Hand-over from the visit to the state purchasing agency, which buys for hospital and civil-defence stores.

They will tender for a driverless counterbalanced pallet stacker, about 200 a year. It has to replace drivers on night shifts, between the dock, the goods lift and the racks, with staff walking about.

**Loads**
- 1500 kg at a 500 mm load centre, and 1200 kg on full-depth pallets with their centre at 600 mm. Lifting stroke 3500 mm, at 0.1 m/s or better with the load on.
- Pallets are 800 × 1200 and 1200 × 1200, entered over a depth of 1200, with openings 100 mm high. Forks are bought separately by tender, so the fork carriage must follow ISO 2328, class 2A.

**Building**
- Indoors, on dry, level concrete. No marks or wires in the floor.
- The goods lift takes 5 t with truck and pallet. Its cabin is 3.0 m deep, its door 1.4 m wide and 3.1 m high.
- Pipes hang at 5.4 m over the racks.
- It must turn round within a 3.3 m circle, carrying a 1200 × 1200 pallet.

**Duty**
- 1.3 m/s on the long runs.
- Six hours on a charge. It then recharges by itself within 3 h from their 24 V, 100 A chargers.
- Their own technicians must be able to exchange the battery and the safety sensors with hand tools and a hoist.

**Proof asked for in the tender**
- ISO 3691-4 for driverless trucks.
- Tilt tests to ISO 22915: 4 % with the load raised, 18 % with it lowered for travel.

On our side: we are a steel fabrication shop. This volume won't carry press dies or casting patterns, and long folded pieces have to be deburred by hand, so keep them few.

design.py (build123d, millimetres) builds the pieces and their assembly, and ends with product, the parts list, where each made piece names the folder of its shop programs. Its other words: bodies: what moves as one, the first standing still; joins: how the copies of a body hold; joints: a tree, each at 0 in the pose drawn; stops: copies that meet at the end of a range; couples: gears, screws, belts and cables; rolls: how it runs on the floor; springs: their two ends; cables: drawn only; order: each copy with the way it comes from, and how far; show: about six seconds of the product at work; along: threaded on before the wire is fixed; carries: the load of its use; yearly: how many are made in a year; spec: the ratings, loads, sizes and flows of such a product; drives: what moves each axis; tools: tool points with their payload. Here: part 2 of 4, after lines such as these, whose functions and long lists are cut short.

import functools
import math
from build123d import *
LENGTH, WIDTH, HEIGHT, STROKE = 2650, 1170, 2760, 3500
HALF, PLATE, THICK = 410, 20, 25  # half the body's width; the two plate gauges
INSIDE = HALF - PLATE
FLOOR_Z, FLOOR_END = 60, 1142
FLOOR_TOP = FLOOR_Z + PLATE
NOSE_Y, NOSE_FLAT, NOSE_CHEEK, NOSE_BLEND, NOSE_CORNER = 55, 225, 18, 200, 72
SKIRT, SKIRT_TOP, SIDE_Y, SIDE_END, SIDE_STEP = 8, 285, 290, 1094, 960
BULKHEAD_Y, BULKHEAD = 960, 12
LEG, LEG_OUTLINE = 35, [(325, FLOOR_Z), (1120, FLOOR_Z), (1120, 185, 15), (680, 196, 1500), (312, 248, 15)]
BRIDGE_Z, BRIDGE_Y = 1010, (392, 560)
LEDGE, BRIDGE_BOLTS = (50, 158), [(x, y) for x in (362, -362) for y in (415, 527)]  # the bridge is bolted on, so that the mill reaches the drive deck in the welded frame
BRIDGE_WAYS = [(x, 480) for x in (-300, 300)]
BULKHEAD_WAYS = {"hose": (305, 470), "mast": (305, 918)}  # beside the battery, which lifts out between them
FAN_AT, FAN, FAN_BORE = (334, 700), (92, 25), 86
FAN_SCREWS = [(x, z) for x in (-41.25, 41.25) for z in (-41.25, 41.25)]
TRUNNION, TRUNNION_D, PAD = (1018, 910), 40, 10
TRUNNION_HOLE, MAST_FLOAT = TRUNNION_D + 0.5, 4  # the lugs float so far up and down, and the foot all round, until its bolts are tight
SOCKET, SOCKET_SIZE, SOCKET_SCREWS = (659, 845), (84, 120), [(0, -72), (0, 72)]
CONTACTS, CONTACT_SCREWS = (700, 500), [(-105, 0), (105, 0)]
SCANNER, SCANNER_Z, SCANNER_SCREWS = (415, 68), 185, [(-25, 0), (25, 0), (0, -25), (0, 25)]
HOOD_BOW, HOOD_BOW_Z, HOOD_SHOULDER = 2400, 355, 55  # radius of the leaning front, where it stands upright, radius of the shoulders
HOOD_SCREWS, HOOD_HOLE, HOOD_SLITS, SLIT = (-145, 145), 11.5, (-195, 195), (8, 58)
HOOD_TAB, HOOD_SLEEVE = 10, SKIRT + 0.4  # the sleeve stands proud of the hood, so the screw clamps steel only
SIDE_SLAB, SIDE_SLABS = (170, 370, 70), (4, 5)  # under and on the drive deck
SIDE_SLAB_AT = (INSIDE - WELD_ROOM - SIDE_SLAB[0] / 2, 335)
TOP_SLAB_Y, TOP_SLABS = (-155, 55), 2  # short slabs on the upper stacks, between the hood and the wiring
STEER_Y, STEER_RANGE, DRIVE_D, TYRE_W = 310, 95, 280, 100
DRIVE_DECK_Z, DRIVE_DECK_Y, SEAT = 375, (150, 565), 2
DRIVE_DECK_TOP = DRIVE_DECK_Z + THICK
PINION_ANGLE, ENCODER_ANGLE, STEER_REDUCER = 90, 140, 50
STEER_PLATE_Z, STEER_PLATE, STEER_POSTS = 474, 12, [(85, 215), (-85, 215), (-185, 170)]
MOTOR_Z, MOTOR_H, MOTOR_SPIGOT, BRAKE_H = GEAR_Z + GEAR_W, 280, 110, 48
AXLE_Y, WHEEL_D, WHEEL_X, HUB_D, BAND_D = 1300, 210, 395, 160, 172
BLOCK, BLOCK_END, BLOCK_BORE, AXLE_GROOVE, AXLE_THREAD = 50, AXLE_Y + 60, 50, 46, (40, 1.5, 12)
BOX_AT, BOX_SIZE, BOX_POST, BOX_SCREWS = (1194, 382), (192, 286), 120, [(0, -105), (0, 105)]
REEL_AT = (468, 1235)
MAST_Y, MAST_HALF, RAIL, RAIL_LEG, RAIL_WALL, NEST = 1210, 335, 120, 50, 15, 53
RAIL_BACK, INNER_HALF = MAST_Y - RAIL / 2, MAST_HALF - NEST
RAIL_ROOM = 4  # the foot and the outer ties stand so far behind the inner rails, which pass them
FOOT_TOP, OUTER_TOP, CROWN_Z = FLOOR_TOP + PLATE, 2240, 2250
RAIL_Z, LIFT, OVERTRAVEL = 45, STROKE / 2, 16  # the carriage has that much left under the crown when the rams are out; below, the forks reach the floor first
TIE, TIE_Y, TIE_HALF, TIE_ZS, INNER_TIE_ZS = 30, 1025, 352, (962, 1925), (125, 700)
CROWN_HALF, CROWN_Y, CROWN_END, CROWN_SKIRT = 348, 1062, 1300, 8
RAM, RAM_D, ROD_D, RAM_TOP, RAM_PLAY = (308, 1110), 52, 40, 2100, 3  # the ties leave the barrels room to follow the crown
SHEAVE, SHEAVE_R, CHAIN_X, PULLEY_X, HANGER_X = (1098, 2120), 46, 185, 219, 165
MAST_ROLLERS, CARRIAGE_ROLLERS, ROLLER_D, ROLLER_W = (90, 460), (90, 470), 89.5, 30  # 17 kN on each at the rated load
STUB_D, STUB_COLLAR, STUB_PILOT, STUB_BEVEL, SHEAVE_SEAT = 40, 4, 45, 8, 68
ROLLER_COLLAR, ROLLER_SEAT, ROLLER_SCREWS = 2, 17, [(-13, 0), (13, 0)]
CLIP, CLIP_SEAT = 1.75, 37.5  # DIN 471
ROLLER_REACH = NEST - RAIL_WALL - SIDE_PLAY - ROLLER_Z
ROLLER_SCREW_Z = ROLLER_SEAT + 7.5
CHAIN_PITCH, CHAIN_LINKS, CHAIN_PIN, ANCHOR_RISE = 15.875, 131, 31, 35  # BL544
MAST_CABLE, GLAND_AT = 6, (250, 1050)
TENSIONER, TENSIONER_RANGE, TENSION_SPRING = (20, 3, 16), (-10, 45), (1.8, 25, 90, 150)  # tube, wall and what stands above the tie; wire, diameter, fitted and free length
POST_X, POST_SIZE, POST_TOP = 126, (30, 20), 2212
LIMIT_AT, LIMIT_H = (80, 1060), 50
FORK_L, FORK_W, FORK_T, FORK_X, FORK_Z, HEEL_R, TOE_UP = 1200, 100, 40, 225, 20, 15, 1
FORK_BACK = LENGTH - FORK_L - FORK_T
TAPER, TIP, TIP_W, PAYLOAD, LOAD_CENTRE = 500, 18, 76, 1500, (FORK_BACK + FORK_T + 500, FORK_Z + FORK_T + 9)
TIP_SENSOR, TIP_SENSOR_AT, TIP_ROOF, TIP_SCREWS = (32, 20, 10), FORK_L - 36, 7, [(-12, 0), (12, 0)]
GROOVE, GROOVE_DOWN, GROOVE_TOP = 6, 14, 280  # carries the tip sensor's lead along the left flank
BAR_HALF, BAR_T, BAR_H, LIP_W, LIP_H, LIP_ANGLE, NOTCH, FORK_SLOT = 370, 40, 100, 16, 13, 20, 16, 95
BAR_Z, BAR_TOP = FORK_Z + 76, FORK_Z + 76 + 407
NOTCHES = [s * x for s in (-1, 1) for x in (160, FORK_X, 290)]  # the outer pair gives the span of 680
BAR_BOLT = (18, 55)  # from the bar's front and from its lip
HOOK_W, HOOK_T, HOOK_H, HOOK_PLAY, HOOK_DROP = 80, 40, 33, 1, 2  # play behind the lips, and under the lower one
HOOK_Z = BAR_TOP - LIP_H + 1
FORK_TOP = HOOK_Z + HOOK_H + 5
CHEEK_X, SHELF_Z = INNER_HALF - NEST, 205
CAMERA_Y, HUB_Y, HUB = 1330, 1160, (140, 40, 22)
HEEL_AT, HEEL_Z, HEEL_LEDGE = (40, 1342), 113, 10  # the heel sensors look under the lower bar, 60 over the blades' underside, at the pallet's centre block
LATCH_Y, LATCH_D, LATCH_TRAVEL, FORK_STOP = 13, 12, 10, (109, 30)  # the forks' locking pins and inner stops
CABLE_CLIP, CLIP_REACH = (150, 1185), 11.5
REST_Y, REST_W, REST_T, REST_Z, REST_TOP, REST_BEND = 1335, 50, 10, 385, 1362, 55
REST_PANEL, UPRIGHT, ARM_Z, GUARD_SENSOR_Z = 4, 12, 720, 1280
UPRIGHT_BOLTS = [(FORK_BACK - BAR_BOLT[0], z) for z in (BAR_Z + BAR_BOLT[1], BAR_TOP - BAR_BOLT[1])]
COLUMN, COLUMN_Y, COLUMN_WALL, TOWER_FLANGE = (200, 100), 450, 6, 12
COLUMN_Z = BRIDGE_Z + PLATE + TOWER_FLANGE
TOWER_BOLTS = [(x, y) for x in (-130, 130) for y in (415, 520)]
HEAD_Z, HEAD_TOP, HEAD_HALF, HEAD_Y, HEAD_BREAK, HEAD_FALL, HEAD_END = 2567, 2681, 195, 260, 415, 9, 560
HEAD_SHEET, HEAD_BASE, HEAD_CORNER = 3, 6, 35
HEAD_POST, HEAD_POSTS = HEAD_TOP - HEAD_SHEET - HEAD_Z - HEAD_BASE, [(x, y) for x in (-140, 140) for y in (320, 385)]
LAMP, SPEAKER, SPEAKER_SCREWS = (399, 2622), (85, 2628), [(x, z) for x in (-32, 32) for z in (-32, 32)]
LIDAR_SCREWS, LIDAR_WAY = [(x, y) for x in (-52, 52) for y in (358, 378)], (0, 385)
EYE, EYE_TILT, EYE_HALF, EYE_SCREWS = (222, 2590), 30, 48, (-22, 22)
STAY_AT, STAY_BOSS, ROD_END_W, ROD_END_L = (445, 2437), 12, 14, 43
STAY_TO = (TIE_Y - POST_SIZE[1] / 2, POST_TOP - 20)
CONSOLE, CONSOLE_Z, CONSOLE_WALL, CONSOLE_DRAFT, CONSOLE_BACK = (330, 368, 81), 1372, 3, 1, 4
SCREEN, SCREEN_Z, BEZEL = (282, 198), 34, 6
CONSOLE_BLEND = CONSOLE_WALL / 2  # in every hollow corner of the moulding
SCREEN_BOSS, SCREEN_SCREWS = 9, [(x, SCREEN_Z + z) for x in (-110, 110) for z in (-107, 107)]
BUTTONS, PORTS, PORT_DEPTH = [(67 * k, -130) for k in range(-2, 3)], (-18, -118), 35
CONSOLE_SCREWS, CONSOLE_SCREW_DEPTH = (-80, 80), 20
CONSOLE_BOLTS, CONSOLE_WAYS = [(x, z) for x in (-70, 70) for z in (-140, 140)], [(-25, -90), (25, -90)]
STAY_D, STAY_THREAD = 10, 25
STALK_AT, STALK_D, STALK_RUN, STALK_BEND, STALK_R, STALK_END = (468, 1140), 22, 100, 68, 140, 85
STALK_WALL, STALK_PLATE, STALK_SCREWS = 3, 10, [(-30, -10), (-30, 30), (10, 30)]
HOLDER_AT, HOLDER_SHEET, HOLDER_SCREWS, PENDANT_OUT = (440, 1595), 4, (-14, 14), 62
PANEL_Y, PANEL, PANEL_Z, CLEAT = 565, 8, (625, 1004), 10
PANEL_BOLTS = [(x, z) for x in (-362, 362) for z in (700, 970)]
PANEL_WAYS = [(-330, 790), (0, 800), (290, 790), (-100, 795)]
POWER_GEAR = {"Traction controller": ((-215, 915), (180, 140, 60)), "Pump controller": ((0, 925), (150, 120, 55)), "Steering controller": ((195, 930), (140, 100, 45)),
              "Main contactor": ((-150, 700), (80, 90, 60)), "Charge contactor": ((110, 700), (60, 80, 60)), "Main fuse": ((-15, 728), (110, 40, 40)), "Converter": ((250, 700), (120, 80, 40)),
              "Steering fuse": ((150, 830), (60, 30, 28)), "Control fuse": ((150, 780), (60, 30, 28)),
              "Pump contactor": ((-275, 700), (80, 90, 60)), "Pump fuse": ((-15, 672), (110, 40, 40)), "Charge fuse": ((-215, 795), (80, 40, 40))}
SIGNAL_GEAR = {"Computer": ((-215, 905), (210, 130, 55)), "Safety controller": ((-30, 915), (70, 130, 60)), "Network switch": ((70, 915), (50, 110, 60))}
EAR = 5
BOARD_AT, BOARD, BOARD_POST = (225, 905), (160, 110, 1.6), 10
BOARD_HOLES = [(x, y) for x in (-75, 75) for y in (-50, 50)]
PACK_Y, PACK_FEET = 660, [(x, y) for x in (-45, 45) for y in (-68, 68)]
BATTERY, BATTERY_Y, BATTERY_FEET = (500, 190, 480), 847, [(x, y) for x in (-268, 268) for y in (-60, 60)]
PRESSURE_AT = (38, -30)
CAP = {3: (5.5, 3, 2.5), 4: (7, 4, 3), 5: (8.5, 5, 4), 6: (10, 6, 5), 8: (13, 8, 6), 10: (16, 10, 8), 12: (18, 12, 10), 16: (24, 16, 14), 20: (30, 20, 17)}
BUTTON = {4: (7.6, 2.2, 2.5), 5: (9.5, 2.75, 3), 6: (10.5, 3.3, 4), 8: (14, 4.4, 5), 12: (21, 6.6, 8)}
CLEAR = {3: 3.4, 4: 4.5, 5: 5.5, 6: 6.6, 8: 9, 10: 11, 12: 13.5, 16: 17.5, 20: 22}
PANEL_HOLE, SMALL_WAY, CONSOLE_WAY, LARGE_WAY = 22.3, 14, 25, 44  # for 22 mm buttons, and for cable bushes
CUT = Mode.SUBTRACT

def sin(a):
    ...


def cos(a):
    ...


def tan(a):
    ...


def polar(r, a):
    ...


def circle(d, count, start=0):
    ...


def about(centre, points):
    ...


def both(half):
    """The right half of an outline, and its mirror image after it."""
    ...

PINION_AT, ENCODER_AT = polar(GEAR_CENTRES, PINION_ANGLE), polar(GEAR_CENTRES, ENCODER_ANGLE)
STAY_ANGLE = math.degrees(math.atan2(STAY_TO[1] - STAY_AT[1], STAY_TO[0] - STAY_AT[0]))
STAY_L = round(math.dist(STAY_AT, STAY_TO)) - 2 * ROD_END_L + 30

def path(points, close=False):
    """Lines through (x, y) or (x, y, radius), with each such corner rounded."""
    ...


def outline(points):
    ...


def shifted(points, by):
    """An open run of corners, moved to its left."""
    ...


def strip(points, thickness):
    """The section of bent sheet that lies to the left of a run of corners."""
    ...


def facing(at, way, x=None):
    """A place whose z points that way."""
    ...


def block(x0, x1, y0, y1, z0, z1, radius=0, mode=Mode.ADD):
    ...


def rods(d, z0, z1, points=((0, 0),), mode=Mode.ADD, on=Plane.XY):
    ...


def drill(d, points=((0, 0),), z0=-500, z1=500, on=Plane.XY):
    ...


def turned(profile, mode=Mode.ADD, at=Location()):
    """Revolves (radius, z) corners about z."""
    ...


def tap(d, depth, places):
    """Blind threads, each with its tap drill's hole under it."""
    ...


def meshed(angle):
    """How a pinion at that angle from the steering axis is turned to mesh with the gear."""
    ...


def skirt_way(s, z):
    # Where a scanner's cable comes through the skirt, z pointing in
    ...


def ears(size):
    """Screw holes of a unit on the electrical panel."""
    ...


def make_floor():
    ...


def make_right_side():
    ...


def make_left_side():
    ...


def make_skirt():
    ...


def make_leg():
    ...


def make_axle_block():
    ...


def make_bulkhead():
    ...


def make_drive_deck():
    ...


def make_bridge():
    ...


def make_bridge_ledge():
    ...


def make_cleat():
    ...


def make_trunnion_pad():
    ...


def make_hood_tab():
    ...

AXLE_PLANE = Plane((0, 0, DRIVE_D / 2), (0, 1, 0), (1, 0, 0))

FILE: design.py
def make_outer_tie():
    wing = [(TIE_HALF, TIE_Y, 25), (TIE_HALF, MAST_Y + 47, 5), (MAST_HALF, MAST_Y + 47), (MAST_HALF, RAIL_BACK), (MAST_HALF - RAIL_LEG, RAIL_BACK), (MAST_HALF - RAIL_LEG, RAIL_BACK - RAIL_ROOM), (266, RAIL_BACK - RAIL_ROOM), (266, TIE_Y + 52, 12)]
    with BuildPart() as tie:
        extrude(outline(both(wing)), TIE)
        drill(RAM_D + 2 * RAM_PLAY, both([RAM]))
        drill(CLEAR[16], both([(CHAIN_X, SHEAVE[0] - SHEAVE_R)]))
        drill(TENSIONER[0] + 0.5, both([(PULLEY_X, SHEAVE[0] - SHEAVE_R)]))
        drill(16, both([GLAND_AT]))  # M16 x 1.5 for cable glands
        tap(5, 12, [facing((*p, 0), (0, 0, -1)) for p in about(LIMIT_AT, [(-13, 0), (13, 0)])])
    return tie.part


def make_inner_tie():
    with BuildPart() as tie:
        extrude(outline(both([(262, 1083, 15), (262, RAIL_BACK), (236, RAIL_BACK), (236, 1122, 8)])), THICK)
        block(LIMIT_AT[0] - 35, LIMIT_AT[0] + 35, 1060, 1099, 0, THICK, 10, CUT)  # lets the upper tie pass the limit sensor unseen; the lower tie is turned over, and trips it
    return tie.part


def make_mast_lug():
    y, z = TRUNNION
    with BuildPart() as lug:  # it reaches up to the lower tie, and holds it against the pull of the stay post
        extrude(outline([(y - 48, z - 48, 40), (MAST_Y + 45, z - 75, 10), (MAST_Y + 45, TIE_ZS[0], 10), (y - 48, TIE_ZS[0], 40)]), THICK)
        with BuildSketch(), Locations(TRUNNION):  # a slot, so that the foot carries the weight
            SlotOverall(TRUNNION_D + 2 * MAST_FLOAT, TRUNNION_HOLE, rotation=90)
        extrude(amount=THICK, mode=CUT)
    return lug.part


def make_right_guard():
    """Shields the head of a lift cylinder."""
    with BuildPart() as guard:
        extrude(strip([(245, CROWN_Y), (CROWN_HALF, CROWN_Y, 18), (CROWN_HALF, RAM[1] + 20)], 8), 210)
        extrude(outline([(240, 0), (262, 0), (245, 210), (240, 210)]).moved(Plane.XZ.location), -MAST_Y, mode=CUT)
        drill(22, [(286, 40)], -CROWN_Y - 10, 0, Plane.XZ)
    return guard.part


def make_left_guard():
    with BuildPart() as guard:
        add(mirror(make_right_guard(), Plane.YZ, mode=Mode.PRIVATE))
    return guard.part


def make_stay_post():
    with BuildPart() as post:
        block(-POST_SIZE[0] / 2, POST_SIZE[0] / 2, -POST_SIZE[1] / 2, POST_SIZE[1] / 2, 0, POST_TOP - TIE_ZS[0])
        drill(10, [(0, STAY_TO[1] - TIE_ZS[0])], on=Plane.YZ)
    return post.part


def crown_line():
    return both([(CROWN_HALF, CROWN_END), (CROWN_HALF, CROWN_Y, 18)])[::-1]


def make_crown_plate():
    with BuildPart() as plate:
        extrude(outline(shifted(crown_line(), CROWN_SKIRT)), PLATE)
        drill(CLEAR[12], both([RAM]))
        for s in (-1, 1):  # the carriage's upper rollers rise into these windows
            block(s * (CHEEK_X - THICK - 6), s * (INNER_HALF - RAIL_WALL), RAIL_BACK + RAIL_WALL, RAIL_BACK + RAIL - RAIL_WALL, 0, PLATE, 3, CUT)
    return plate.part


def make_crown_skirt():
    with BuildPart() as skirt:
        extrude(strip(crown_line(), CROWN_SKIRT), -100)
        extrude(outline(both([(252, -101), (240, -64, 8)])).moved(Plane.XZ.location), -MAST_Y, mode=CUT)
        extrude(outline([(CROWN_END - 70, -101), (CROWN_END + 1, -101), (CROWN_END + 1, -70)]).moved(Plane.YZ.location), HALF, both=True, mode=CUT)
    return skirt.part


def make_sheave_hanger():
    y, z = SHEAVE
    with BuildPart() as hanger:
        extrude(outline([(y - 42, z - 42, 38), (y + 42, z - 42, 38), (y + 50, CROWN_Z), (y - 16, CROWN_Z), (y - 42, z + 8, 60)]), THICK)
        drill(STUB_PILOT, [SHEAVE])
    return hanger.part


def stub(collar, *seat):
    """The shank fills its hole in the plate and is welded from behind, in a bevel that is ground flush; the collar sets it square."""
    pilot = STUB_PILOT / 2 - 0.05
    turned([(0, -RAIL_WALL), (pilot - STUB_BEVEL * tan(35), -RAIL_WALL), (pilot, STUB_BEVEL - RAIL_WALL), (pilot, 0), (26, 0), (26, collar), (STUB_D / 2 - 0.01, collar), *seat])


def make_roller_stub():
    r, end = STUB_D / 2 - 0.01, ROLLER_COLLAR + ROLLER_SEAT - 0.5  # the race's floor stays clear of the end with any shim
    with BuildPart() as part:
        stub(ROLLER_COLLAR, (r, end - 1), (r - 1, end), (0, end))
        tap(6, 14, [Pos(*p, end) for p in ROLLER_SCREWS])
    return part.part


def make_sheave_stub():
    r, end = STUB_D / 2 - 0.01, STUB_COLLAR + SHEAVE_SEAT
    with BuildPart() as part:  # a groove for a DIN 471 circlip
        stub(STUB_COLLAR, (r, end), (CLIP_SEAT / 2, end), (CLIP_SEAT / 2, end + 1.85), (r, end + 1.85), (r, end + 5), (r - 1, end + 6), (0, end + 6))
    return part.part


def make_race(width):
    with BuildPart() as race:
        turned([(STUB_D / 2, 0), (29, 0), (29, width / 2 - 4), (33, width / 2), (29, width / 2 + 4), (29, width), (STUB_D / 2, width)])
    return race.part


def raceway(width):
    return [(29.05, width / 2 + 4), (33.05, width / 2), (29.05, width / 2 - 4)]


def make_roller_race():
    """Closed by a cover that carries the side roller, which runs on the rail's web."""
    with BuildPart() as race:
        add(make_race(ROLLER_W + 1))
        rods(STUB_D, ROLLER_SEAT, ROLLER_W + 1)
        rods(26, -6, 6, [(0, ROLLER_REACH - 13)], on=Plane.YZ)  # the side roller, on needles, drawn as one with its cover
        drill(STUB_D, z0=0, z1=ROLLER_SEAT)
        drill(CLEAR[6], ROLLER_SCREWS)
        drill(11, ROLLER_SCREWS, ROLLER_SCREW_Z, 50)
    return race.part


def make_roller():
    with BuildPart() as roller:
        turned([(29.05, 0.5), (ROLLER_D / 2, 0.5, 1), (ROLLER_D / 2, ROLLER_W + 0.5, 1), (29.05, ROLLER_W + 0.5), *raceway(ROLLER_W + 1)])
    return roller.part


def make_sheave():
    with BuildPart() as sheave:
        turned([(29.05, 0.5), (51, 0.5), (51, 3.5), (SHEAVE_R - 7.5, 4.5), (SHEAVE_R - 7.5, 27.5), (51, 28.5), (51, 31.5), (29.05, 31.5), *raceway(32)])
    return sheave.part


def make_cable_pulley():
    mid, w = PULLEY_X - HANGER_X - STUB_COLLAR - 32.2, SHEAVE_SEAT - 32.4
    with BuildPart() as pulley:
        turned([(20.1, 0), (27, 0), (27, 6), (51, 6), (51, mid - 5), (SHEAVE_R - 3.5, mid - 5), (SHEAVE_R - 3.5, mid + 5), (51, mid + 5), (51, w - 6), (27, w - 6), (27, w), (20.1, w)])
    return pulley.part


TENSIONER_FOOT = -TIE - TENSION_SPRING[2]


def make_tensioner_tube():
    """Slides in the upper tie, whose top is z = 0; the spring draws it down, with the cable that the gland at its foot grips."""
    (d, wall, top), seat = TENSIONER, -TENSIONER_RANGE[0]
    with BuildPart() as tube:  # a groove for a DIN 471 circlip
        turned([(d / 2 - wall, TENSIONER_FOOT), (d / 2, TENSIONER_FOOT), (d / 2, seat), (d / 2 - 0.5, seat), (d / 2 - 0.5, seat + 1.3), (d / 2, seat + 1.3), (d / 2, top - 0.5), (d / 2 - 0.5, top), (d / 2 - wall, top)])
        drill(16, z0=TENSIONER_FOOT, z1=TENSIONER_FOOT + 10)  # M16 x 1.5
    return tube.part


def make_tensioner_clip():
    with BuildPart() as clip:
        rods(23.2, 0, 1.2, [(0, 0.5)])
        block(-5, 5, -13.5, 0, 0, 1.2, 1.5)
        drill(TENSIONER[0] - 1)
        drill(2, [(-3.2, -11.6), (3.2, -11.6)])
        block(-1.4, 1.4, -20, 0, 0, 1.2, mode=CUT)
    return clip.part


def make_tension_spring():
    wire, d, fitted, _ = TENSION_SPRING
    with BuildPart() as spring:
        rods(d, 0, fitted)
        drill(d - 2 * wire)
    return spring.part


def make_circlip():
    with BuildPart() as clip:
        rods(44.5, 0, CLIP, [(0, 0.9)])
        block(-7.8, 7.8, -24.5, 0, 0, CLIP, 2)
        drill(CLIP_SEAT)
        drill(2.5, [(-5.3, -21.6), (5.3, -21.6)])
        block(-2.8, 2.8, -30, 0, 0, CLIP, mode=CUT)
    return clip.part


def make_ram_barrel():
    top, end = RAM_TOP - FOOT_TOP, 90 + LIFT
    with BuildPart() as barrel:
        turned([(0, 0), (RAM_D / 2 - 4, 0), (RAM_D / 2, 4), (RAM_D / 2, top - 50), (30, top - 50), (30, top), (ROD_D / 2 + 0.05, top), (ROD_D / 2 + 0.05, end), (22, end), (22, 50), (4, 50), (4, 28), (0, 28)])
        drill(12, z0=0, z1=18)
        drill(16.66, [(0, 34)], 13, 30, Plane.XZ)  # G3/8
        drill(8, [(0, 34)], 0, 13, Plane.XZ)
    return barrel.part


def make_ram_rod():
    top = CROWN_Z - FOOT_TOP
    with BuildPart() as rod:
        turned([(0, 50), (21.95, 50), (21.95, 90), (ROD_D / 2, 90), (ROD_D / 2, top), (0, top)])
        drill(12, z0=top - 25, z1=top)
    return rod.part


def make_burst_valve():
    with BuildPart() as valve:
        rods(16.66, -11, 0)
        with BuildSketch():
            RegularPolygon(11, 6, major_radius=False)
        extrude(amount=18)
        rods(16, 18, 30)
        drill(6)
    return valve.part


def make_chain_anchor():
    with BuildPart() as anchor:
        rods(16, -140, 0)
        block(-15, 15, -10, 10, 0, CHAIN_PIN + 7, 2)
        with Locations((0, 0, 34)), GridLocations(9, 0, 3, 1):
            Box(4.5, 20, 24, mode=CUT)
        rods(6, -15, 15, [(0, CHAIN_PIN)], on=Plane.YZ)
    return anchor.part


def make_chain_end():
    # The last two links of a leaf chain, on the anchor's pin; the run between its ends bends over the sheave, and is drawn among the cables
    with BuildPart() as chain:
        for k, leaves in enumerate((((-9, 3), (0, 4.2), (9, 3)), ((-4.8, 5.4), (4.8, 5.4)))):
            for x, thick in leaves:
                with BuildSketch(Plane.YZ.offset(x)), Locations((0, CHAIN_PIN + (k + 0.5) * CHAIN_PITCH)):
                    SlotCenterToCenter(CHAIN_PITCH, 14.5, rotation=90)
                extrude(amount=thick / 2, both=True)
        rods(6, -11, 11, [(0, CHAIN_PIN + k * CHAIN_PITCH) for k in (1, 2)], on=Plane.YZ)
        drill(6.05, [(0, CHAIN_PIN)], on=Plane.YZ)
    return chain.part


def make_block_sensor(height):
    """Looks along +y; screwed down through two holes."""
    with BuildPart() as sensor:
        block(-18, 18, -12, 12, 0, 6, 3)
        block(-8, 8, -12, 18, 0, height, 2)
        rods(12, -19, -18, [(0, height - 12)], on=Plane.XZ)
        drill(CLEAR[5], [(-13, 0), (13, 0)])
    return sensor.part


# ---------------------------------------------------------------- Carriage, forks and backrest


def make_cheek():
    back, front, low, top = RAIL_BACK + 20, FORK_BACK - BAR_T, BAR_Z + LIP_H + 6, CROWN_Z - LIFT - OVERTRAVEL
    heel, horn = CARRIAGE_ROLLERS[0] - 40, CARRIAGE_ROLLERS[1] + 40
    bay = [(back, 385, 8), (back + 32, 365, 15), (back + 32, 260, 15), (back, 240, 8)]
    with BuildPart() as cheek:
        extrude(outline([(back, heel, 20), (MAST_Y + 45, heel, 20), (MAST_Y + 95, low, 20), (front, low), (front, top), (MAST_Y + 40, top, 3), (MAST_Y + 40, horn, 20), (back, horn, 20), *bay]), THICK)
        drill(STUB_PILOT, [(MAST_Y, z) for z in CARRIAGE_ROLLERS])
    return cheek.part


def make_carriage_shelf():
    with BuildPart() as shelf:
        block(THICK - CHEEK_X, CHEEK_X - THICK, 1127, FORK_BACK - BAR_T - 5, 0, PLATE)
        block(-140, 140, 1200, 1280, 0, PLATE, 20, CUT)
        drill(CLEAR[16], both([(CHAIN_X, SHEAVE[0] + SHEAVE_R)]))
        drill(5, [(-58, CAMERA_Y), (58, CAMERA_Y)] + about((0, HUB_Y), ears(HUB)))
        tap(4, 10, [Pos(x, y + CLIP_REACH, PLATE) for x, y in both([CABLE_CLIP])])
    return shelf.part


def make_sensor_ledge():
    with BuildPart() as ledge:
        extrude(outline(both([(HEEL_AT[0] + 30, FORK_BACK - BAR_T), (HEEL_AT[0] + 30, HEEL_AT[1] - 16, 8)])), HEEL_LEDGE)
        drill(5, [p for at in both([HEEL_AT]) for p in about(at, [(-13, 0), (13, 0)])])
    return ledge.part


LIP_ROOT = LIP_W + LIP_H * tan(LIP_ANGLE)
BAR_SECTION = [(0, 0), (-LIP_W, 0), (-LIP_ROOT, -LIP_H), (-BAR_T, -LIP_H), (-BAR_T, -BAR_H), (0, -BAR_H)]


def fork_bar():
    """Front face on y = 0, lip up to z = 0. The two bars are welded in a jig that holds their lips 407 apart, or up to 1 less; the lips are masked for painting."""
    extrude(outline(BAR_SECTION).moved(Plane.YZ.location), BAR_HALF, both=True)
    tap(12, 24, [facing((s * BAR_HALF, -BAR_BOLT[0], -BAR_BOLT[1]), (s, 0, 0)) for s in (-1, 1)])


def make_upper_bar():
    with BuildPart() as bar:
        fork_bar()
        with Locations(*[(x, 0, 0) for x in NOTCHES]):
            Box(NOTCH, 2 * BAR_T, 2 * LIP_H, mode=CUT)
        tap(10, 15, [Pos(x, -y, -LIP_H) for x, y in both([FORK_STOP])])
    return bar.part


def make_lower_bar():
    with BuildPart() as bar:
        fork_bar()
        Box(FORK_SLOT, 2 * BAR_T, 2 * LIP_H, mode=CUT)  # with its stop screw out, a fork slides to the middle and its lower hook swings out here
    return bar.part


UPPER_HOOK, LOWER_HOOK = Pos(0, 0, HOOK_Z - FORK_Z), Location((0, 0, BAR_Z + LIP_H - 1 - HOOK_DROP - FORK_Z), (0, 180, 0))
BLADE = Location((0, FORK_T, FORK_T), (TOE_UP, 0, 0))  # the load face, from the shank's front


def blade(along, down, *radius):
    return (*tuple((BLADE * Pos(0, along, -down)).position)[1:], *radius)


def hook(place):
    """From the back of the shank; reaches down behind the lip to z = 0."""
    seat, throat = LIP_H - 1, LIP_W + HOOK_PLAY
    section = outline([(0, seat), (0, HOOK_H), (-HOOK_T, HOOK_H), (-HOOK_T, 0), (-throat - seat * tan(LIP_ANGLE), 0), (-throat, seat)])
    extrude(section.moved(place * Plane.YZ.location), HOOK_W / 2, both=True)


def make_fork():
    """Back of the shank on y = 0, underside of the heel on z = 0; flat on top and tapered beneath."""
    top, half, side = FORK_TOP - FORK_Z, FORK_W / 2, Plane.YZ.location
    nose = [blade(FORK_L - 15, TIP), blade(FORK_L, TIP - 8, 3), blade(FORK_L, 0, 5)]
    way = [(0, TIP_SENSOR_AT), (0, FORK_L - 110, 12), (-half - GROOVE, FORK_L - 110 - half - GROOVE)]
    with BuildPart() as fork:
        extrude(outline([(0, top), (0, 0, HEEL_R + 30), blade(FORK_L - TAPER, FORK_T), *nose, (FORK_T, FORK_T, HEEL_R), (FORK_T, top)]).moved(side), half, both=True)
        extrude(outline(both([(half, -1), (half, FORK_T + FORK_L - 120), (TIP_W / 2, FORK_T + FORK_L, 16)])), top, (0, 0, 1), mode=Mode.INTERSECT)
        run = [(FORK_T - GROOVE_DOWN, GROOVE_TOP), (*blade(-GROOVE_DOWN, GROOVE_DOWN), 12), blade(FORK_L - 150, GROOVE_DOWN)]
        extrude(strip(shifted(run, -GROOVE / 2), GROOVE).moved(Plane.YZ.offset(-half).location), GROOVE, both=True, mode=CUT)
        extrude(strip(shifted(way, -GROOVE / 2), GROOVE).moved(BLADE * Pos(0, 0, GROOVE / 2 - GROOVE_DOWN - 10)), 10, both=True, mode=CUT)
        with Locations(BLADE * Pos(0, TIP_SENSOR_AT + 10, -TIP_ROOF - 10)):
            Box(TIP_SENSOR[0] + 2, 60, 20, mode=CUT)
        drill(3, about((0, TIP_SENSOR_AT), TIP_SCREWS), -TIP_ROOF, 0, Plane(BLADE))
        hook(UPPER_HOOK)
        hook(LOWER_HOOK)
        drill(20, [(0, -LATCH_Y)], LIP_H - 1, HOOK_H, Plane(UPPER_HOOK))  # M20 x 1.5, for the latch
        drill(18.5, [(0, -LATCH_Y)], 0, LIP_H, Plane(UPPER_HOOK))
    return fork.part


def make_tip_sensor():
    """Hangs under the roof of its pocket, and looks along +y."""
    w, d, h = TIP_SENSOR
    with BuildPart() as sensor:
        block(-w / 2, w / 2, -d / 2, d / 2, -h, 0, 2)
        rods(6, -d / 2 - 1, -d / 2, [(x, -h / 2) for x in (-4, 4)], on=Plane.XZ)
        drill(CLEAR[3], TIP_SCREWS)
        drill(6, TIP_SCREWS, -h, 3.5 - h)
    return sensor.part


def make_fork_latch():
    with BuildPart() as body:
        rods(20, -20, 0)
        hexagon(22, 0, 7)
        drill(LATCH_D + 0.06)
    return body.part


def make_fork_pin():
    r, tip = LATCH_D / 2, -20 - LATCH_TRAVEL
    with BuildPart() as pin:
        turned([(0, tip), (r - 0.5, tip), (r, tip + 0.5), (r, 7.3), (9, 7.3), (9, 15, 6), (12.5, 21, 3), (12.5, 31.3, 6), (0, 31.3)])
    return pin.part


def make_backrest_frame():
    r = REST_BEND + REST_T / 2
    with BuildPart() as frame:
        extrude(strip(both([(BAR_HALF + UPRIGHT, REST_Z), (WIDTH / 2, REST_Z, r), (WIDTH / 2, REST_TOP, r)]), REST_T), REST_W / 2, both=True)
        drill(5, [(GUARD_SENSOR_Z + v, 0) for v in (-13, 13)], -WIDTH, WIDTH, Plane.YZ)
    return frame.part


def make_backrest_upright():
    front, y = REST_Y + REST_W, FORK_BACK - BAR_BOLT[0]
    with BuildPart() as upright:
        extrude(outline([(y - 22, BAR_Z + 25, 10), (y + 16, BAR_Z + 25, 10), (y + 16, BAR_TOP, 20), (front, BAR_TOP + 60, 20), (front, REST_TOP - REST_T), (REST_Y, REST_TOP - REST_T), (REST_Y, 330, 30), (y - 22, 250, 30)]), UPRIGHT)
        drill(CLEAR[12], UPRIGHT_BOLTS)
    return upright.part


def make_backrest_panel():
    with BuildPart() as panel:
        extrude(outline(both([(70, 1245, 8), (70, 618, 8), (WIDTH / 2 - 3, 618, 4), (WIDTH / 2 - 3, 1200, 4), (BAR_HALF + UPRIGHT + 25, 1200, 8), (BAR_HALF + UPRIGHT + 25, REST_TOP - 3)])), REST_PANEL)
    return panel.part


def make_wire_arm():
    x, (u, v) = BAR_HALF + UPRIGHT, REEL_AT
    with BuildPart() as arm:
        extrude(outline([(x, REST_Y), (u - 18, v - 25, 12), (u + 22, v - 8, 12), (x + 45, REST_Y + REST_W - 5), (x, REST_Y + REST_W - 5)]), 5)
        drill(5.5, [REEL_AT])
    return arm.part


def make_wire_reel():
    with BuildPart() as reel:
        block(-30, 30, -38, 38, 0, 92, 8)
        rods(58, -52, -30, [(0, 46)], on=Plane.YZ)
        turned([(0, 92), (24, 92), (16, 104), (12, 104), (12, 128), (0, 128)])
        drill(5, [(0, -24), (0, 24)], 0, 10)
    return reel.part


def make_pallet_camera():
    with BuildPart() as camera:
        block(-65, 65, -15, 15, 0, 6, 4)
        block(-48, 48, -28, 28, 0, 55, 6)
        rods(18, -31, -28, [(x, 32) for x in (-28, 0, 28)], on=Plane.XZ)
        drill(CLEAR[5], [(-58, 0), (58, 0)])
    return camera.part


# ---------------------------------------------------------------- Tower


def make_tower_flange():
    with BuildPart() as flange:
        block(-155, 155, BRIDGE_Y[0], 542, 0, TOWER_FLANGE, 10)
        block(-80, 80, COLUMN_Y - 32, COLUMN_Y + 38, 0, TOWER_FLANGE, 15, CUT)
        drill(CLEAR[12], TOWER_BOLTS)
    return flange.part


def make_column():
    (w, d), h, wall = [v / 2 for v in COLUMN], HEAD_Z - COLUMN_Z, COLUMN_WALL
    with BuildPart() as column:
        block(-w, w, -d, d, 0, h, 2 * wall)
        block(wall - w, w - wall, wall - d, d - wall, 0, h, wall, CUT)
        drill(6, about((0, CONSOLE_Z - COLUMN_Z), CONSOLE_BOLTS), 0, d, Plane.XZ)
        drill(CONSOLE_WAY, about((0, CONSOLE_Z - COLUMN_Z), CONSOLE_WAYS), 0, d, Plane.XZ)
        stalk, holder = (STALK_AT[0] - COLUMN_Y, STALK_AT[1] - COLUMN_Z), (HOLDER_AT[0] - COLUMN_Y, HOLDER_AT[1] - 35 - COLUMN_Z)
        drill(SMALL_WAY, [stalk], -w, 0, Plane.YZ)
        drill(6, about(stalk, STALK_SCREWS) + about(holder, [(u, 0) for u in HOLDER_SCREWS]), -w, 0, Plane.YZ)
    return column.part


def head_line(end):
    return both([(HEAD_HALF, end), (HEAD_HALF, HEAD_Y, HEAD_CORNER)])[::-1]


def head_z(y):
    return HEAD_TOP - max(y - HEAD_BREAK, 0) * tan(HEAD_FALL)


def make_head_base():
    with BuildPart() as base:
        extrude(outline(shifted(head_line(HEAD_END - HEAD_SHEET - 0.5), HEAD_SHEET)), HEAD_BASE)
        block(-80, 80, COLUMN_Y - 32, COLUMN_Y + 32, 0, HEAD_BASE, 15, CUT)
        drill(6, HEAD_POSTS)
    return base.part


def make_head_band():
    tip = HEAD_END + 25
    wing = [(0, HEAD_Z), (HEAD_BREAK + 15, HEAD_Z, 200), (tip, HEAD_Z - 17, 25), (tip, head_z(tip), 25), (HEAD_BREAK, HEAD_TOP, 100), (0, HEAD_TOP)]
    with BuildPart() as band:
        extrude(strip(head_line(tip + 10), HEAD_SHEET).moved(Pos(0, 0, HEAD_Z - 30)), 160)
        extrude(outline(wing).moved(Plane.YZ.location), HALF, both=True, mode=Mode.INTERSECT)
        drill(PANEL_HOLE, [LAMP], on=Plane.YZ)
        drill(CLEAR[4], about(SPEAKER, SPEAKER_SCREWS), on=Plane.XZ)
        drill(CLEAR[5], [(x, EYE[1] + 8) for x in EYE_SCREWS], on=Plane.XZ)
        drill(SMALL_WAY, [(0, EYE[1] + 8)], on=Plane.XZ)
        with BuildSketch(Plane.XZ):  # the speaker's grille
            with Locations(SPEAKER):
                Circle(5.5)
            for r in (16, 29):
                for a in (45, 135, 225, 315):
                    SlotArc(Edge.make_three_point_arc(*about(SPEAKER, [polar(r, a + k * (45 - 400 / r)) for k in (-1, 0, 1)])), 7)
        extrude(amount=-HEAD_Y - 10, mode=CUT)
    return band.part


def make_head_lid():
    line = [(HEAD_END, HEAD_Z + 2), (HEAD_END, head_z(HEAD_END), 7), (HEAD_BREAK, HEAD_TOP, 7), (HEAD_Y, HEAD_TOP)]
    with BuildPart() as lid:
        extrude(strip(line, HEAD_SHEET).moved(Plane.YZ.location), HEAD_HALF, both=True)
        extrude(outline(shifted(head_line(HEAD_END + 10), HEAD_SHEET + 0.5)), HEIGHT, mode=Mode.INTERSECT)
        drill(CLEAR[6], HEAD_POSTS, 0, HEIGHT)
        drill(CLEAR[5], LIDAR_SCREWS, 0, HEIGHT)
        drill(18, [LIDAR_WAY], 0, HEIGHT)
    return lid.part


def make_lidar():
    h = HEIGHT - HEAD_TOP
    with BuildPart() as lidar:
        block(-65, 65, 350, 405, 0, 4, 5)
        block(-65, 65, 392, 482, 0, h, 8)
        block(-55, 55, 470, 502, h - 46, h - 4, 8)
        block(-14, 14, 374, 400, 0, 14, 3)  # socket
        drill(CLEAR[5], LIDAR_SCREWS)
    return lidar.part


def make_lamp():
    with BuildPart() as lamp:
        turned([(0, -24), (11, -24), (11, 0), (31, 0), (31, 4), (26, 9, 20), (0, 11)])
    return lamp.part


def make_speaker():
    with BuildPart() as speaker:
        block(-38, 38, -38, 38, 0, 10, 5)
        turned([(0, 6), (35, 6), (20, 22), (20, 34), (0, 34)])
        turned([(0, 0), (33, 0), (10, 14), (0, 11)], CUT)
        drill(4, SPEAKER_SCREWS, 0, 10)
    return speaker.part


def make_eye_bracket():
    reach = HEAD_Y - EYE[0]
    with BuildPart() as bracket:
        extrude(strip(both([(EYE_HALF + 2, -reach - 14), (EYE_HALF + 2, 0, 4)]), 2), 18, both=True)
        drill(CLEAR[5], [(x, 8) for x in EYE_SCREWS], on=Plane.XZ)
        drill(SMALL_WAY, [(0, 8)], on=Plane.XZ)
        drill(CLEAR[5], [(-reach, 0)], on=Plane.YZ)
    return bracket.part


def make_eye():
    with BuildPart() as eye:
        block(-EYE_HALF, EYE_HALF, -42, 16, -20, 20, 5)
        rods(20, 42, 45, [(x, 0) for x in (-28, 0, 28)], on=Plane.XZ)
        for s in (-1, 1):
            drill(5, z0=s * (EYE_HALF - 10), z1=s * EYE_HALF, on=Plane.YZ)
    return eye.part


def make_stay_boss():
    with BuildPart() as boss:
        turned([(5, 0), (25, 0), (25, STAY_BOSS - 2), (23, STAY_BOSS), (5, STAY_BOSS)])
    return boss.part


def make_stay():
    with BuildPart() as stay:
        rods(STAY_D, 0, STAY_L)
        chamfer(stay.edges().filter_by(GeomType.CIRCLE), 0.5)
    return stay.part


def make_rod_end():
    with BuildPart() as end:
        rods(28, -5.25, 5.25)
        rods(18, -ROD_END_W / 2, ROD_END_W / 2)
        rods(13.6, 10, ROD_END_L, on=Plane.YZ)
        drill(10.1)
        drill(10, z0=ROD_END_L - 22, z1=ROD_END_L, on=Plane.YZ)
    return end.part


def console_wall(way, along, depth):
    """A place on one of the console's leaning walls, z pointing out."""
    half = CONSOLE[0 if way[0] else 1] / 2 - depth * tan(CONSOLE_DRAFT)
    at = (way[0] * half, along, depth) if way[0] else (along, way[1] * half, depth)
    return facing(at, (way[0] * cos(CONSOLE_DRAFT), way[1] * cos(CONSOLE_DRAFT), sin(CONSOLE_DRAFT)))


CONSOLE_PORTS = [console_wall((1, 0), v, PORT_DEPTH) for v in PORTS]
CONSOLE_FIXINGS = [console_wall((0, s), x, CONSOLE_SCREW_DEPTH) for s in (1, -1) for x in CONSOLE_SCREWS]


def console_body(wall=0):
    """Open back on z = 0, face up; with wall, the room inside it."""
    (w, h, d), (sw, sh) = CONSOLE, SCREEN
    with BuildPart() as body:
        with BuildSketch():
            RectangleRounded(w - 2 * wall, h - 2 * wall, 26 - wall)
        extrude(amount=d - wall, taper=CONSOLE_DRAFT)
        chamfer(body.edges().group_by(Axis.Z)[-1], 5 - 0.6 * wall)
        if wall:
            fillet([e for e in body.edges().filter_by(Plane.XY) if e.center().Z > d / 2], CONSOLE_BLEND)
        with BuildSketch(Plane.XY.offset(d - wall)), Locations((0, SCREEN_Z)):
            RectangleRounded(sw + 30 - wall, sh + 44 - wall, 14)
        extrude(amount=BEZEL, taper=30)
        face, crest = body.faces().filter_by(Plane.XY).sort_by(Axis.Z)[-2:]
        fillet(face.inner_wires()[0].edges() + (crest.edges() if wall else []), CONSOLE_BLEND)
    return body.part

def console_shell():
    under = CONSOLE[2] + BEZEL - CONSOLE_WALL
    with BuildPart() as shell:
        add(console_body())
        add(console_body(CONSOLE_WALL), mode=CUT)
        with BuildSketch(Plane.XY.offset(under - 1)), Locations((0, SCREEN_Z)):
            RectangleRounded(SCREEN[0] + 0.8, SCREEN[1] + 0.8, 3)
        extrude(amount=CONSOLE_WALL + 1, mode=CUT)
        for p in SCREEN_SCREWS:
            turned([(1.1, 1), (5, 1), (5, 0), (3.4, 0, CONSOLE_BLEND / 2), (3.2, -SCREEN_BOSS), (1.1, -SCREEN_BOSS)], at=Pos(*p, under))
        drill(PANEL_HOLE, BUTTONS)
    return shell.part


def make_console():
    with BuildPart() as console:
        add(console_shell())
        for d, places in ((PANEL_HOLE, CONSOLE_PORTS), (CLEAR[4], CONSOLE_FIXINGS)):
            for place in places:
                drill(d, z0=-5, z1=1, on=Plane(place))
    return console.part


def make_console_back():
    w, h = [v / 2 - CONSOLE_WALL for v in CONSOLE[:2]]
    with BuildPart() as back:
        extrude(strip(both([(h - 30 * tan(CONSOLE_DRAFT), 30), (h, 0, 2 * CONSOLE_BACK)])[::-1], CONSOLE_BACK).moved(Plane.YZ.location), w - 0.5, both=True)
        extrude(outline(both([(110, -h - 1), (110, 12 - h, 3), (w - 0.5, 12 - h, 15), (w - 0.5, h - 12, 15), (110, h - 12, 3), (110, h + 1)])), 40, mode=Mode.INTERSECT)
        for place in CONSOLE_FIXINGS:
            drill(4, z0=-8, z1=0, on=Plane(place))
        drill(CLEAR[6], CONSOLE_BOLTS)
        drill(CONSOLE_WAY, CONSOLE_WAYS)
    return back.part


def make_display():
    w, h = [v / 2 for v in SCREEN]
    with BuildPart() as display:
        block(-w, w, -h, h, 0, SCREEN_BOSS + 2, 3)
        block(-120, 120, -h - 13, h + 13, -3, 0, 3)
        block(-125, 125, -85, 85, -38, 0, 6)
        drill(3.2, [(x, y - SCREEN_Z) for x, y in SCREEN_SCREWS])
    return display.part


def make_button():
    with BuildPart() as button:
        turned([(0, -32), (9, -32), (9, -16), (11, -16), (11, 0), (12.5, 0), (12.5, 1), (11, 2.5), (8.5, 2.5), (8.5, 1.8), (0, 1.8)])
    return button.part


def make_port():
    with BuildPart() as port:
        turned([(0, -22), (11, -22), (11, 0), (14, 0), (14, 8, 2), (0, 8)])
        block(-6, 6, -5, 5, -4, 8, mode=CUT)
    return port.part


def make_stop_body():
    with BuildPart() as body:
        turned([(0, -13), (11, -13), (11, 0), (14.75, 0), (14.75, 11, 1), (9.1, 11), (9.1, 5), (0, 5)])
        block(-7, 7, -7, 7, -45, -13)
    return body.part


def make_stop_head():
    with BuildPart() as head:
        turned([(0, 10), (9, 10), (9, 26), (20, 26, 1.5), (20, 44, 8), (0, 44)])
    return head.part


def make_stalk():
    """Starts along +x and bends up toward +y."""
    corner = STALK_RUN + STALK_R * tan(STALK_BEND / 2)
    with BuildPart() as stalk:
        with BuildSketch(Plane.YZ):
            Circle(STALK_D / 2)
            Circle(STALK_D / 2 - STALK_WALL, mode=CUT)
        sweep(path=path([(0, 0), (corner, 0, STALK_R), *about((corner, 0), [polar(corner - STALK_RUN + STALK_END, STALK_BEND)])]))
    return stalk.part


def make_stalk_foot():
    with BuildPart() as foot:
        block(-42, 22, -22, 42, 0, STALK_PLATE, 6)
        drill(STALK_D + 0.3)
        drill(CLEAR[6], STALK_SCREWS)
    return foot.part


def make_jog_grip():
    with BuildPart() as grip:
        turned([(STALK_D / 2, -25), (14, -25), (15, 20, 100), (32, 85, 40), (22, 112, 15), (0, 115), (0, 0), (STALK_D / 2, 0)])
    return grip.part


def make_holder():
    """Back on x = 0, shelf's top on z = 0."""
    with BuildPart() as holder:
        extrude(strip([(0, -50), (0, 0, 2 * HOLDER_SHEET), (-PENDANT_OUT - 30, 0)], HOLDER_SHEET).moved(Plane.XZ.location), 27, both=True)
        block(-PENDANT_OUT - 19, -PENDANT_OUT + 19, -16, 16, -5, 0, 6, CUT)
        drill(CLEAR[6], [(u, -35) for u in HOLDER_SCREWS], on=Plane.YZ)
    return holder.part


def make_pendant():
    with BuildPart() as pendant:
        extrude(outline(both([(32, 0, 6), (46, 45, 20), (40, 84, 16)])).moved(Plane.XZ.location), 21, both=True)
        block(-18, 18, -15, 15, -140, 0, 6)
        rods(12, 21, 24, [(x, z) for x in (-18, 18) for z in (30, 58)], on=Plane.XZ)
    return pendant.part


# ---------------------------------------------------------------- Electrics and hydraulics


def make_panel():
    with BuildPart() as panel:
        block(5 - INSIDE, INSIDE - 5, *PANEL_Z, 0, PANEL, 10)
        drill(CLEAR[8], PANEL_BOLTS)
        drill(LARGE_WAY, PANEL_WAYS)
        drill(5, [p for at, size in (POWER_GEAR | SIGNAL_GEAR).values() for p in about(at, ears(size))])
        drill(3, about(BOARD_AT, BOARD_HOLES))
    return panel.part


def studs(size, count):
    row = min(count, size[0] // 20)
    return [((k % row - (row - 1) / 2) * size[0] / row, 14 - size[1] / 2 + 24 * (k // row)) for k in range(count)]


def make_unit(size, terminals, ribs=0):
    # A boxed unit with two screw flanges, terminals and cooling ribs
    w, h, d = size[0] / 2, size[1] / 2, size[2]
    with BuildPart() as unit:
        block(-w - 15, w + 15, -h, h, 0, EAR, 3)
        block(-w, w, -h, h, 0, d, 5)
        rods(14, d, d + 10, studs(size, terminals))
        if ribs:
            with Locations((0, 12, d)), GridLocations(size[0] / (ribs + 1), 0, ribs, 1):
                Box(size[0] / (ribs + 1) / 2, size[1] - 44, 16, mode=CUT)
        drill(CLEAR[5], ears(size))
    return unit.part


def make_io_board():
    with BuildPart() as board:
        block(-BOARD[0] / 2, BOARD[0] / 2, -BOARD[1] / 2, BOARD[1] / 2, 0, BOARD[2])
        drill(3.2, BOARD_HOLES)
    return board.part


def make_power_pack():
    axis = Plane((0, 0, 92), (0, 1, 0), (1, 0, 0))
    with BuildPart() as pack:
        block(-60, 60, -80, 80, 0, 7, 6)
        block(-55, 55, -55, 55, 0, 150, 4)  # manifold with the pump, relief and check valves
        turned([(0, -300), (55, -300), (68, -280, 10), (68, -70), (50, -55), (0, -55)], at=axis.location)  # motor
        rods(12, 150, 175, [(x, 0) for x in (-265, -225)])
        extrude(outline([(u, v, 30) for u, v in both([(78, -77), (78, 110)])]).moved(axis.offset(60).location), 310)
        rods(100, 55, 60, on=axis)
        rods(40, 200, 216, [(260, 0)])  # filler
        rods(36, 150, 195, [(0, -28)])  # lowering valve
        rods(20, 150, 195, [PRESSURE_AT])  # pressure sensor
        rods(20, 150, 170, [(x, 28) for x in (-28, 28)])  # G3/8 ports
        drill(CLEAR[8], PACK_FEET, 0, 7)
    return pack.part


def make_battery():
    w, d, h = BATTERY[0] / 2, BATTERY[1] / 2, BATTERY[2]
    with BuildPart() as battery:
        block(-w - 30, w + 30, -d + 15, d - 15, 0, 7, 5)
        block(-w, w, -d, d, 0, h, 8)
        block(-w - 2, w + 2, -d - 2, d + 2, h - 30, h, 10)
        block(-65, 65, -d + 10, -d + 60, h, h + 40, 4)  # 640 A plug
        for s in (-1, 1):  # lifting eyes
            block(s * (w - 20), s * (w - 14), -25, 25, h, h + 45)
        drill(24, [(0, h + 24)], on=Plane.YZ, z0=w - 21, z1=w)
        drill(24, [(0, h + 24)], on=Plane.YZ, z0=-w, z1=21 - w)
        drill(CLEAR[8], BATTERY_FEET, 0, 7)
    return battery.part


def make_fan():
    half, deep = FAN[0] / 2, FAN[1]
    with BuildPart() as fan:  # frame, motor and a finger guard on each face; the blades aren't drawn
        block(-half, half, -half, half, 0, deep, 5)
        drill(FAN_BORE)
        rods(38, 0, deep)
        for z in (0, deep - 2):
            for r in (26, 34):
                turned([(r, z), (r + 2, z), (r + 2, z + 2), (r, z + 2)])
            with Locations((0, 0, z + 1)):
                Box(FAN[0], 3, 2)
                Box(3, FAN[0], 2)
        drill(CLEAR[4], FAN_SCREWS)
    return fan.part


def make_charge_socket():
    """Set into the side plate from inside, on z = 0; a sprung flap with a finger pull covers the pins."""
    w, h = [v / 2 for v in SOCKET_SIZE]
    with BuildPart() as socket:
        block(-w - 6, w + 6, -h - 22, h + 22, -4, 0, 6)
        block(-w, w, -h, h, -30, PLATE + 2, 8)
        block(8 - w, w - 8, 8 - h, h - 8, 2, PLATE + 2, 4, CUT)
        block(12 - w, w - 12, -22, h - 12, 2, PLATE - 3, 5)
        rods(18, PLATE - 3, PLATE, [(0, 12)])
        drill(CLEAR[6], SOCKET_SCREWS)
    return socket.part


def make_charge_plates():
    with BuildPart() as plates:  # two copper plates on an insulating block, as one solid
        block(-120, 120, -50, 50, 0, 18, 8)
        for s in (-1, 1):
            block(-85, 85, s * 10, s * 42, 18, 22, 4)
        drill(CLEAR[8], CONTACT_SCREWS)
    return plates.part


def make_antenna(d):
    with BuildPart() as antenna:
        turned([(0, -18), (8, -18), (8, 0), (d / 2 - 5, 0), (d / 2 - 5, 8), (d / 2, 10), (d / 2, 30, 5), (0, 30)])
    return antenna.part


def make_bush(d, length):
    # Pushed into a cable's hole
    with BuildPart() as bush:
        turned([(d / 2 - 1.2, -length), (d / 2 - 0.2, -length), (d / 2 + 0.3, 1.5 - length), (d / 2 + 0.3, 0), (d / 2 + 2.5, 0), (d / 2 + 2.5, 1.5), (d / 2 - 1.2, 1.5)])
    return bush.part


def make_gland():
    with BuildPart() as gland:
        turned([(0, -8), (8, -8), (8, 7), (10.6, 7), (10.6, 25, 5), (0, 25)])
        hexagon(19, 0, 3.5)
        drill(MAST_CABLE)
    return gland.part


def make_cable_clip():
    """The cable runs along x; the screw is at +y."""
    with BuildPart() as clip:
        rods(9.4, -5, 5, [(0, 4.7)], on=Plane.YZ)
        block(-5, 5, 1, CLIP_REACH + 5, 0, 2.4)
        drill(MAST_CABLE, [(0, 4.7)], on=Plane.YZ)
        drill(4.4, [(0, CLIP_REACH)])
    return clip.part


def make_scanner():
    with BuildPart() as scanner:
        extrude(outline([(*p, 6) for p in circle(78, 4)]), -48)
        turned([(0, -48), (27, -48), (27, -56), (25, -56), (21, -92), (24, -92), (24, -100, 3), (0, -100)])
        drill(4, SCANNER_SCREWS, -10, 0)
    return scanner.part


# ---------------------------------------------------------------- Fasteners


def hexagon(flats, z0, z1, mode=Mode.ADD):
    extrude(outline(circle(flats / cos(30), 6)).moved(Pos(0, 0, z0)), z1 - z0, mode=mode)


@functools.cache
def make_screw(d, length, button=False):
    head, high, key = (BUTTON if button else CAP)[d]
    with BuildPart() as screw:
        crown = [(head / 2, 0.2 * high), (0.36 * head, high, high), (0, high)] if button else [(head / 2, high), (0, high)]
        turned([(0, -length), (d / 2, -length), (d / 2, 0), (head / 2, 0), *crown])
        hexagon(key, 0.45 * high, high, CUT)
    return screw.part


def make_bolt(d, length, flats, high):
    with BuildPart() as bolt:
        hexagon(flats, 0, high)
        rods(d, -length, 0)
    return bolt.part


def make_tapping_screw(d, length, head, high):
    with BuildPart() as screw:
        turned([(0, -length), (d / 2, -length), (d / 2, 0), (head / 2, 0), (head / 2, high, high / 2), (0, high)])
    return screw.part


def make_nut(d, flats, high):
    with BuildPart() as nut:
        hexagon(flats, 0, high)
        drill(d)
    return nut.part


def make_nylon_nut():
    with BuildPart() as nut:  # M5
        hexagon(8, 0, 4.7)
        rods(7.5, 4.7, 6.2)
        drill(5)
    return nut.part


def make_set_screw(d, length, key):
    with BuildPart() as screw:
        rods(d, -length, 0)
        hexagon(key, -0.6 * d, 0, CUT)
    return screw.part


def make_standoff(d, flats, length, stud):
    with BuildPart() as standoff:
        hexagon(flats, 0, length)
        rods(d, -stud, 0)
        drill(d, z0=length - 2.2 * d, z1=length)
    return standoff.part


# ---------------------------------------------------------------- Places

UP, DOWN, RIGHT, LEFT, BACK, FRONT = (0, 0, 1), (0, 0, -1), (1, 0, 0), (-1, 0, 0), (0, 1, 0), (0, -1, 0)
SIDES = (1, -1)  # copies on the right come first


def level(z, points=((0, 0),), way=UP):
    return [facing((*p, z), way) for p in points]


def lengthwise(outer, thickness):
    """A flat piece drawn in y and z, on each side of the truck."""
    return [facing((outer - thickness, 0, 0), RIGHT), facing((-outer, 0, 0), RIGHT)]


def crosswise(back, thickness):
    """A flat piece drawn in x and z, and its twin turned over."""
    return [facing((0, back, 0), FRONT), facing((0, back - thickness, 0), BACK, LEFT)]


def turned_over(z, thickness):
    return [Pos(0, 0, z), Location((0, 0, z + thickness), (0, 180, 0))]


def outward(x, points):
    """Places at (y, z) on each side, z pointing away from the middle."""
    return [facing((s * x, *p), (s, 0, 0)) for s in SIDES for p in points]


def on(places, z=0, points=((0, 0),), way=UP):
    return [place * facing((*p, z), way) for place in places for p in points]


def copies(piece, places):
    return [place * piece for place in places]


STEER = Pos(0, STEER_Y)
DRIVE_AXLE = STEER * AXLE_PLANE.location
WHEELS = outward(WHEEL_X, [(AXLE_Y, WHEEL_D / 2)])
BOXES = outward(INSIDE, [BOX_AT])
PLATE_TOP = STEER_PLATE_Z + STEER_PLATE
GEARMOTOR, ENCODER = STEER * Pos(*PINION_AT, PLATE_TOP), STEER * Pos(*ENCODER_AT, PLATE_TOP)
PINION_TURN, ENCODER_TURN = Rot(0, 0, meshed(PINION_ANGLE)), Rot(0, 0, meshed(ENCODER_ANGLE))
MOTOR = STEER * Pos(0, 0, MOTOR_Z)
BRAKE = MOTOR * Pos(0, 0, MOTOR_H)
RAMS = level(FOOT_TOP, both([RAM]))
STUBS = outward(INNER_HALF, [(MAST_Y, z) for z in MAST_ROLLERS]) + outward(CHEEK_X, [(MAST_Y, z) for z in CARRIAGE_ROLLERS])
SHEAVES = outward(HANGER_X, [SHEAVE])
ANCHORS = level(TIE_ZS[1] + TIE, both([(CHAIN_X, SHEAVE[0] - SHEAVE_R)])) + level(SHELF_Z + PLATE, both([(CHAIN_X, SHEAVE[0] + SHEAVE_R)]))
LIMITS = [Pos(*LIMIT_AT, FOOT_TOP), Location((*LIMIT_AT, TIE_ZS[1]), (0, 180, 0))]
HEELS = [Location((*p, HEEL_Z), (0, 180, 0)) for p in both([HEEL_AT])]
GUARD_SENSORS = [facing((s * (WIDTH / 2 - REST_T), REST_Y + REST_W / 2, GUARD_SENSOR_Z), (-s, 0, 0), (0, 0, s)) for s in SIDES]
FORKS = both([(FORK_X, FORK_BACK)])
TIP_SENSORS = [Pos(*p, FORK_Z) * BLADE * Pos(0, TIP_SENSOR_AT, -TIP_ROOF) for p in FORKS]
TENSIONERS = level(TIE_ZS[1] + TIE, both([(PULLEY_X, SHEAVE[0] - SHEAVE_R)]))
FANS = [facing((x, BULKHEAD_Y - BULKHEAD, z), FRONT) for x, z in both([FAN_AT])]
COLUMN_FRONT = COLUMN_Y - COLUMN[1] / 2
CONSOLE_AT = facing((0, COLUMN_FRONT, CONSOLE_Z), FRONT)
SIDE_PORTS, DISPLAY_DEPTH = [CONSOLE_AT * place for place in CONSOLE_PORTS], CONSOLE[2] + BEZEL - CONSOLE_WALL - SCREEN_BOSS
STAY = facing((COLUMN[0] / 2 + STAY_BOSS + ROD_END_W / 2, *STAY_AT), RIGHT) * Rot(0, 0, STAY_ANGLE)
STAY_ENDS = [STAY, STAY * Location((math.dist(STAY_AT, STAY_TO), 0, 0), (0, 180, 0))]
STALK = facing((-COLUMN[0] / 2, *STALK_AT), BACK, LEFT)
STALK_TIP = STALK * Pos(STALK_RUN, STALK_R) * Rot(0, 0, STALK_BEND) * facing((STALK_END, -STALK_R, 0), RIGHT)
STALK_FOOT = facing((-COLUMN[0] / 2 - STALK_PLATE, *STALK_AT), RIGHT)
HOLDER = Pos(-COLUMN[0] / 2, *HOLDER_AT)
REEL = Pos(*REEL_AT, BOX_AT[1] + BOX_SIZE[1] / 2)
SPEAKER_AT = facing((SPEAKER[0], HEAD_Y + HEAD_SHEET, SPEAKER[1]), BACK)
UNITS = {name: facing((x, PANEL_Y + PANEL, z), BACK, LEFT) for name, ((x, z), size) in POWER_GEAR.items()} | {name: facing((x, PANEL_Y, z), FRONT) for name, ((x, z), size) in SIGNAL_GEAR.items()}
UNITS["Sensor hub"] = Pos(0, HUB_Y, SHELF_Z + PLATE)
SIZES = {name: size for name, (at, size) in (POWER_GEAR | SIGNAL_GEAR).items()} | {"Sensor hub": HUB}
TERMINALS = {"Traction controller": 7, "Pump controller": 6, "Steering controller": 5, "Main contactor": 4, "Charge contactor": 3, "Main fuse": 2, "Converter": 6, "Steering fuse": 2, "Control fuse": 2,
             "Pump contactor": 4, "Pump fuse": 2, "Charge fuse": 2, "Computer": 10, "Safety controller": 15, "Network switch": 4, "Sensor hub": 7}
HOOD_FIXINGS = [facing((x, NOSE_Y + SKIRT, HOOD_BOW_Z), FRONT) for x in HOOD_SCREWS]
SMALL_BUSHES = [skirt_way(s, SCANNER_Z - 25) for s in SIDES] + [facing((0, HEAD_Y + HEAD_SHEET, EYE[1] + 8), BACK)]
GLANDS = level(TIE_ZS[0] + TIE, both([GLAND_AT])) + on(TENSIONERS, TENSIONER_FOOT - 1.5, way=DOWN)
LARGE_BUSHES = ([facing((x, BULKHEAD_Y - BULKHEAD, z), FRONT) for x, z in both(list(BULKHEAD_WAYS.values()))] + level(BRIDGE_Z + PLATE, BRIDGE_WAYS)
                + [facing((x, PANEL_Y + PANEL, z), BACK) for x, z in PANEL_WAYS] + [facing((-INSIDE, *CONTACTS), RIGHT)])
SLAB_PLACES = [Pos(s * SIDE_SLAB_AT[0], SIDE_SLAB_AT[1]) * place for z, count in ((FLOOR_TOP, SIDE_SLABS[0]), (DRIVE_DECK_TOP, SIDE_SLABS[1] + TOP_SLABS)) for k in range(count)
               for s, place in zip(SIDES, turned_over(z + k * SIDE_SLAB[2], SIDE_SLAB[2]))]
LATCHES = on(level(HOOK_Z, FORKS), HOOK_H, [(0, -LATCH_Y)])
CABLE_CLIPS = level(SHELF_Z + PLATE, both([CABLE_CLIP]))
BOARD_PLACE = facing((BOARD_AT[0], PANEL_Y, BOARD_AT[1]), FRONT)


def unit(name, ribs=0):
    return UNITS[name] * make_unit(SIZES[name], TERMINALS[name], ribs)


def unit_screws(gear):
    return [place for name in gear for place in on([UNITS[name]], EAR, ears(SIZES[name]))]


if __name__ == "__main__":
    assembly = Compound(children=[
        Pos(0, 0, FLOOR_Z) * make_floor(),  # Floor-1
        lengthwise(HALF, PLATE)[0] * make_right_side(),  # Right side-1
        lengthwise(HALF, PLATE)[1] * make_left_side(),  # Left side-1
        Pos(0, 0, FLOOR_Z) * make_skirt(),  # Skirt-1
        *copies(make_leg(), lengthwise(HALF + LEG, LEG)),  # Leg
        *copies(make_axle_block(), lengthwise(INSIDE, BLOCK)),  # Axle block
        crosswise(BULKHEAD_Y, BULKHEAD)[0] * make_bulkhead(),  # Bulkhead-1
        Pos(0, 0, DRIVE_DECK_Z) * make_drive_deck(),  # Drive deck-1
        *copies(make_bridge_ledge(), turned_over(BRIDGE_Z - PLATE, PLATE)),  # Bridge ledge
        Pos(0, 0, BRIDGE_Z) * make_bridge(),  # Bridge-1
        *copies(make_screw(12, 40), level(BRIDGE_Z + PLATE, BRIDGE_BOLTS)),  # Bridge bolt
        *copies(make_cleat(), crosswise(PANEL_Y, CLEAT)),  # Cleat
        *copies(make_trunnion_pad(), lengthwise(HALF + PAD, PAD)),  # Trunnion pad
        *copies(make_hood_tab(), [facing((x, NOSE_Y + SKIRT + HOOD_TAB, HOOD_BOW_Z), FRONT) for x in HOOD_SCREWS]),  # Hood tab
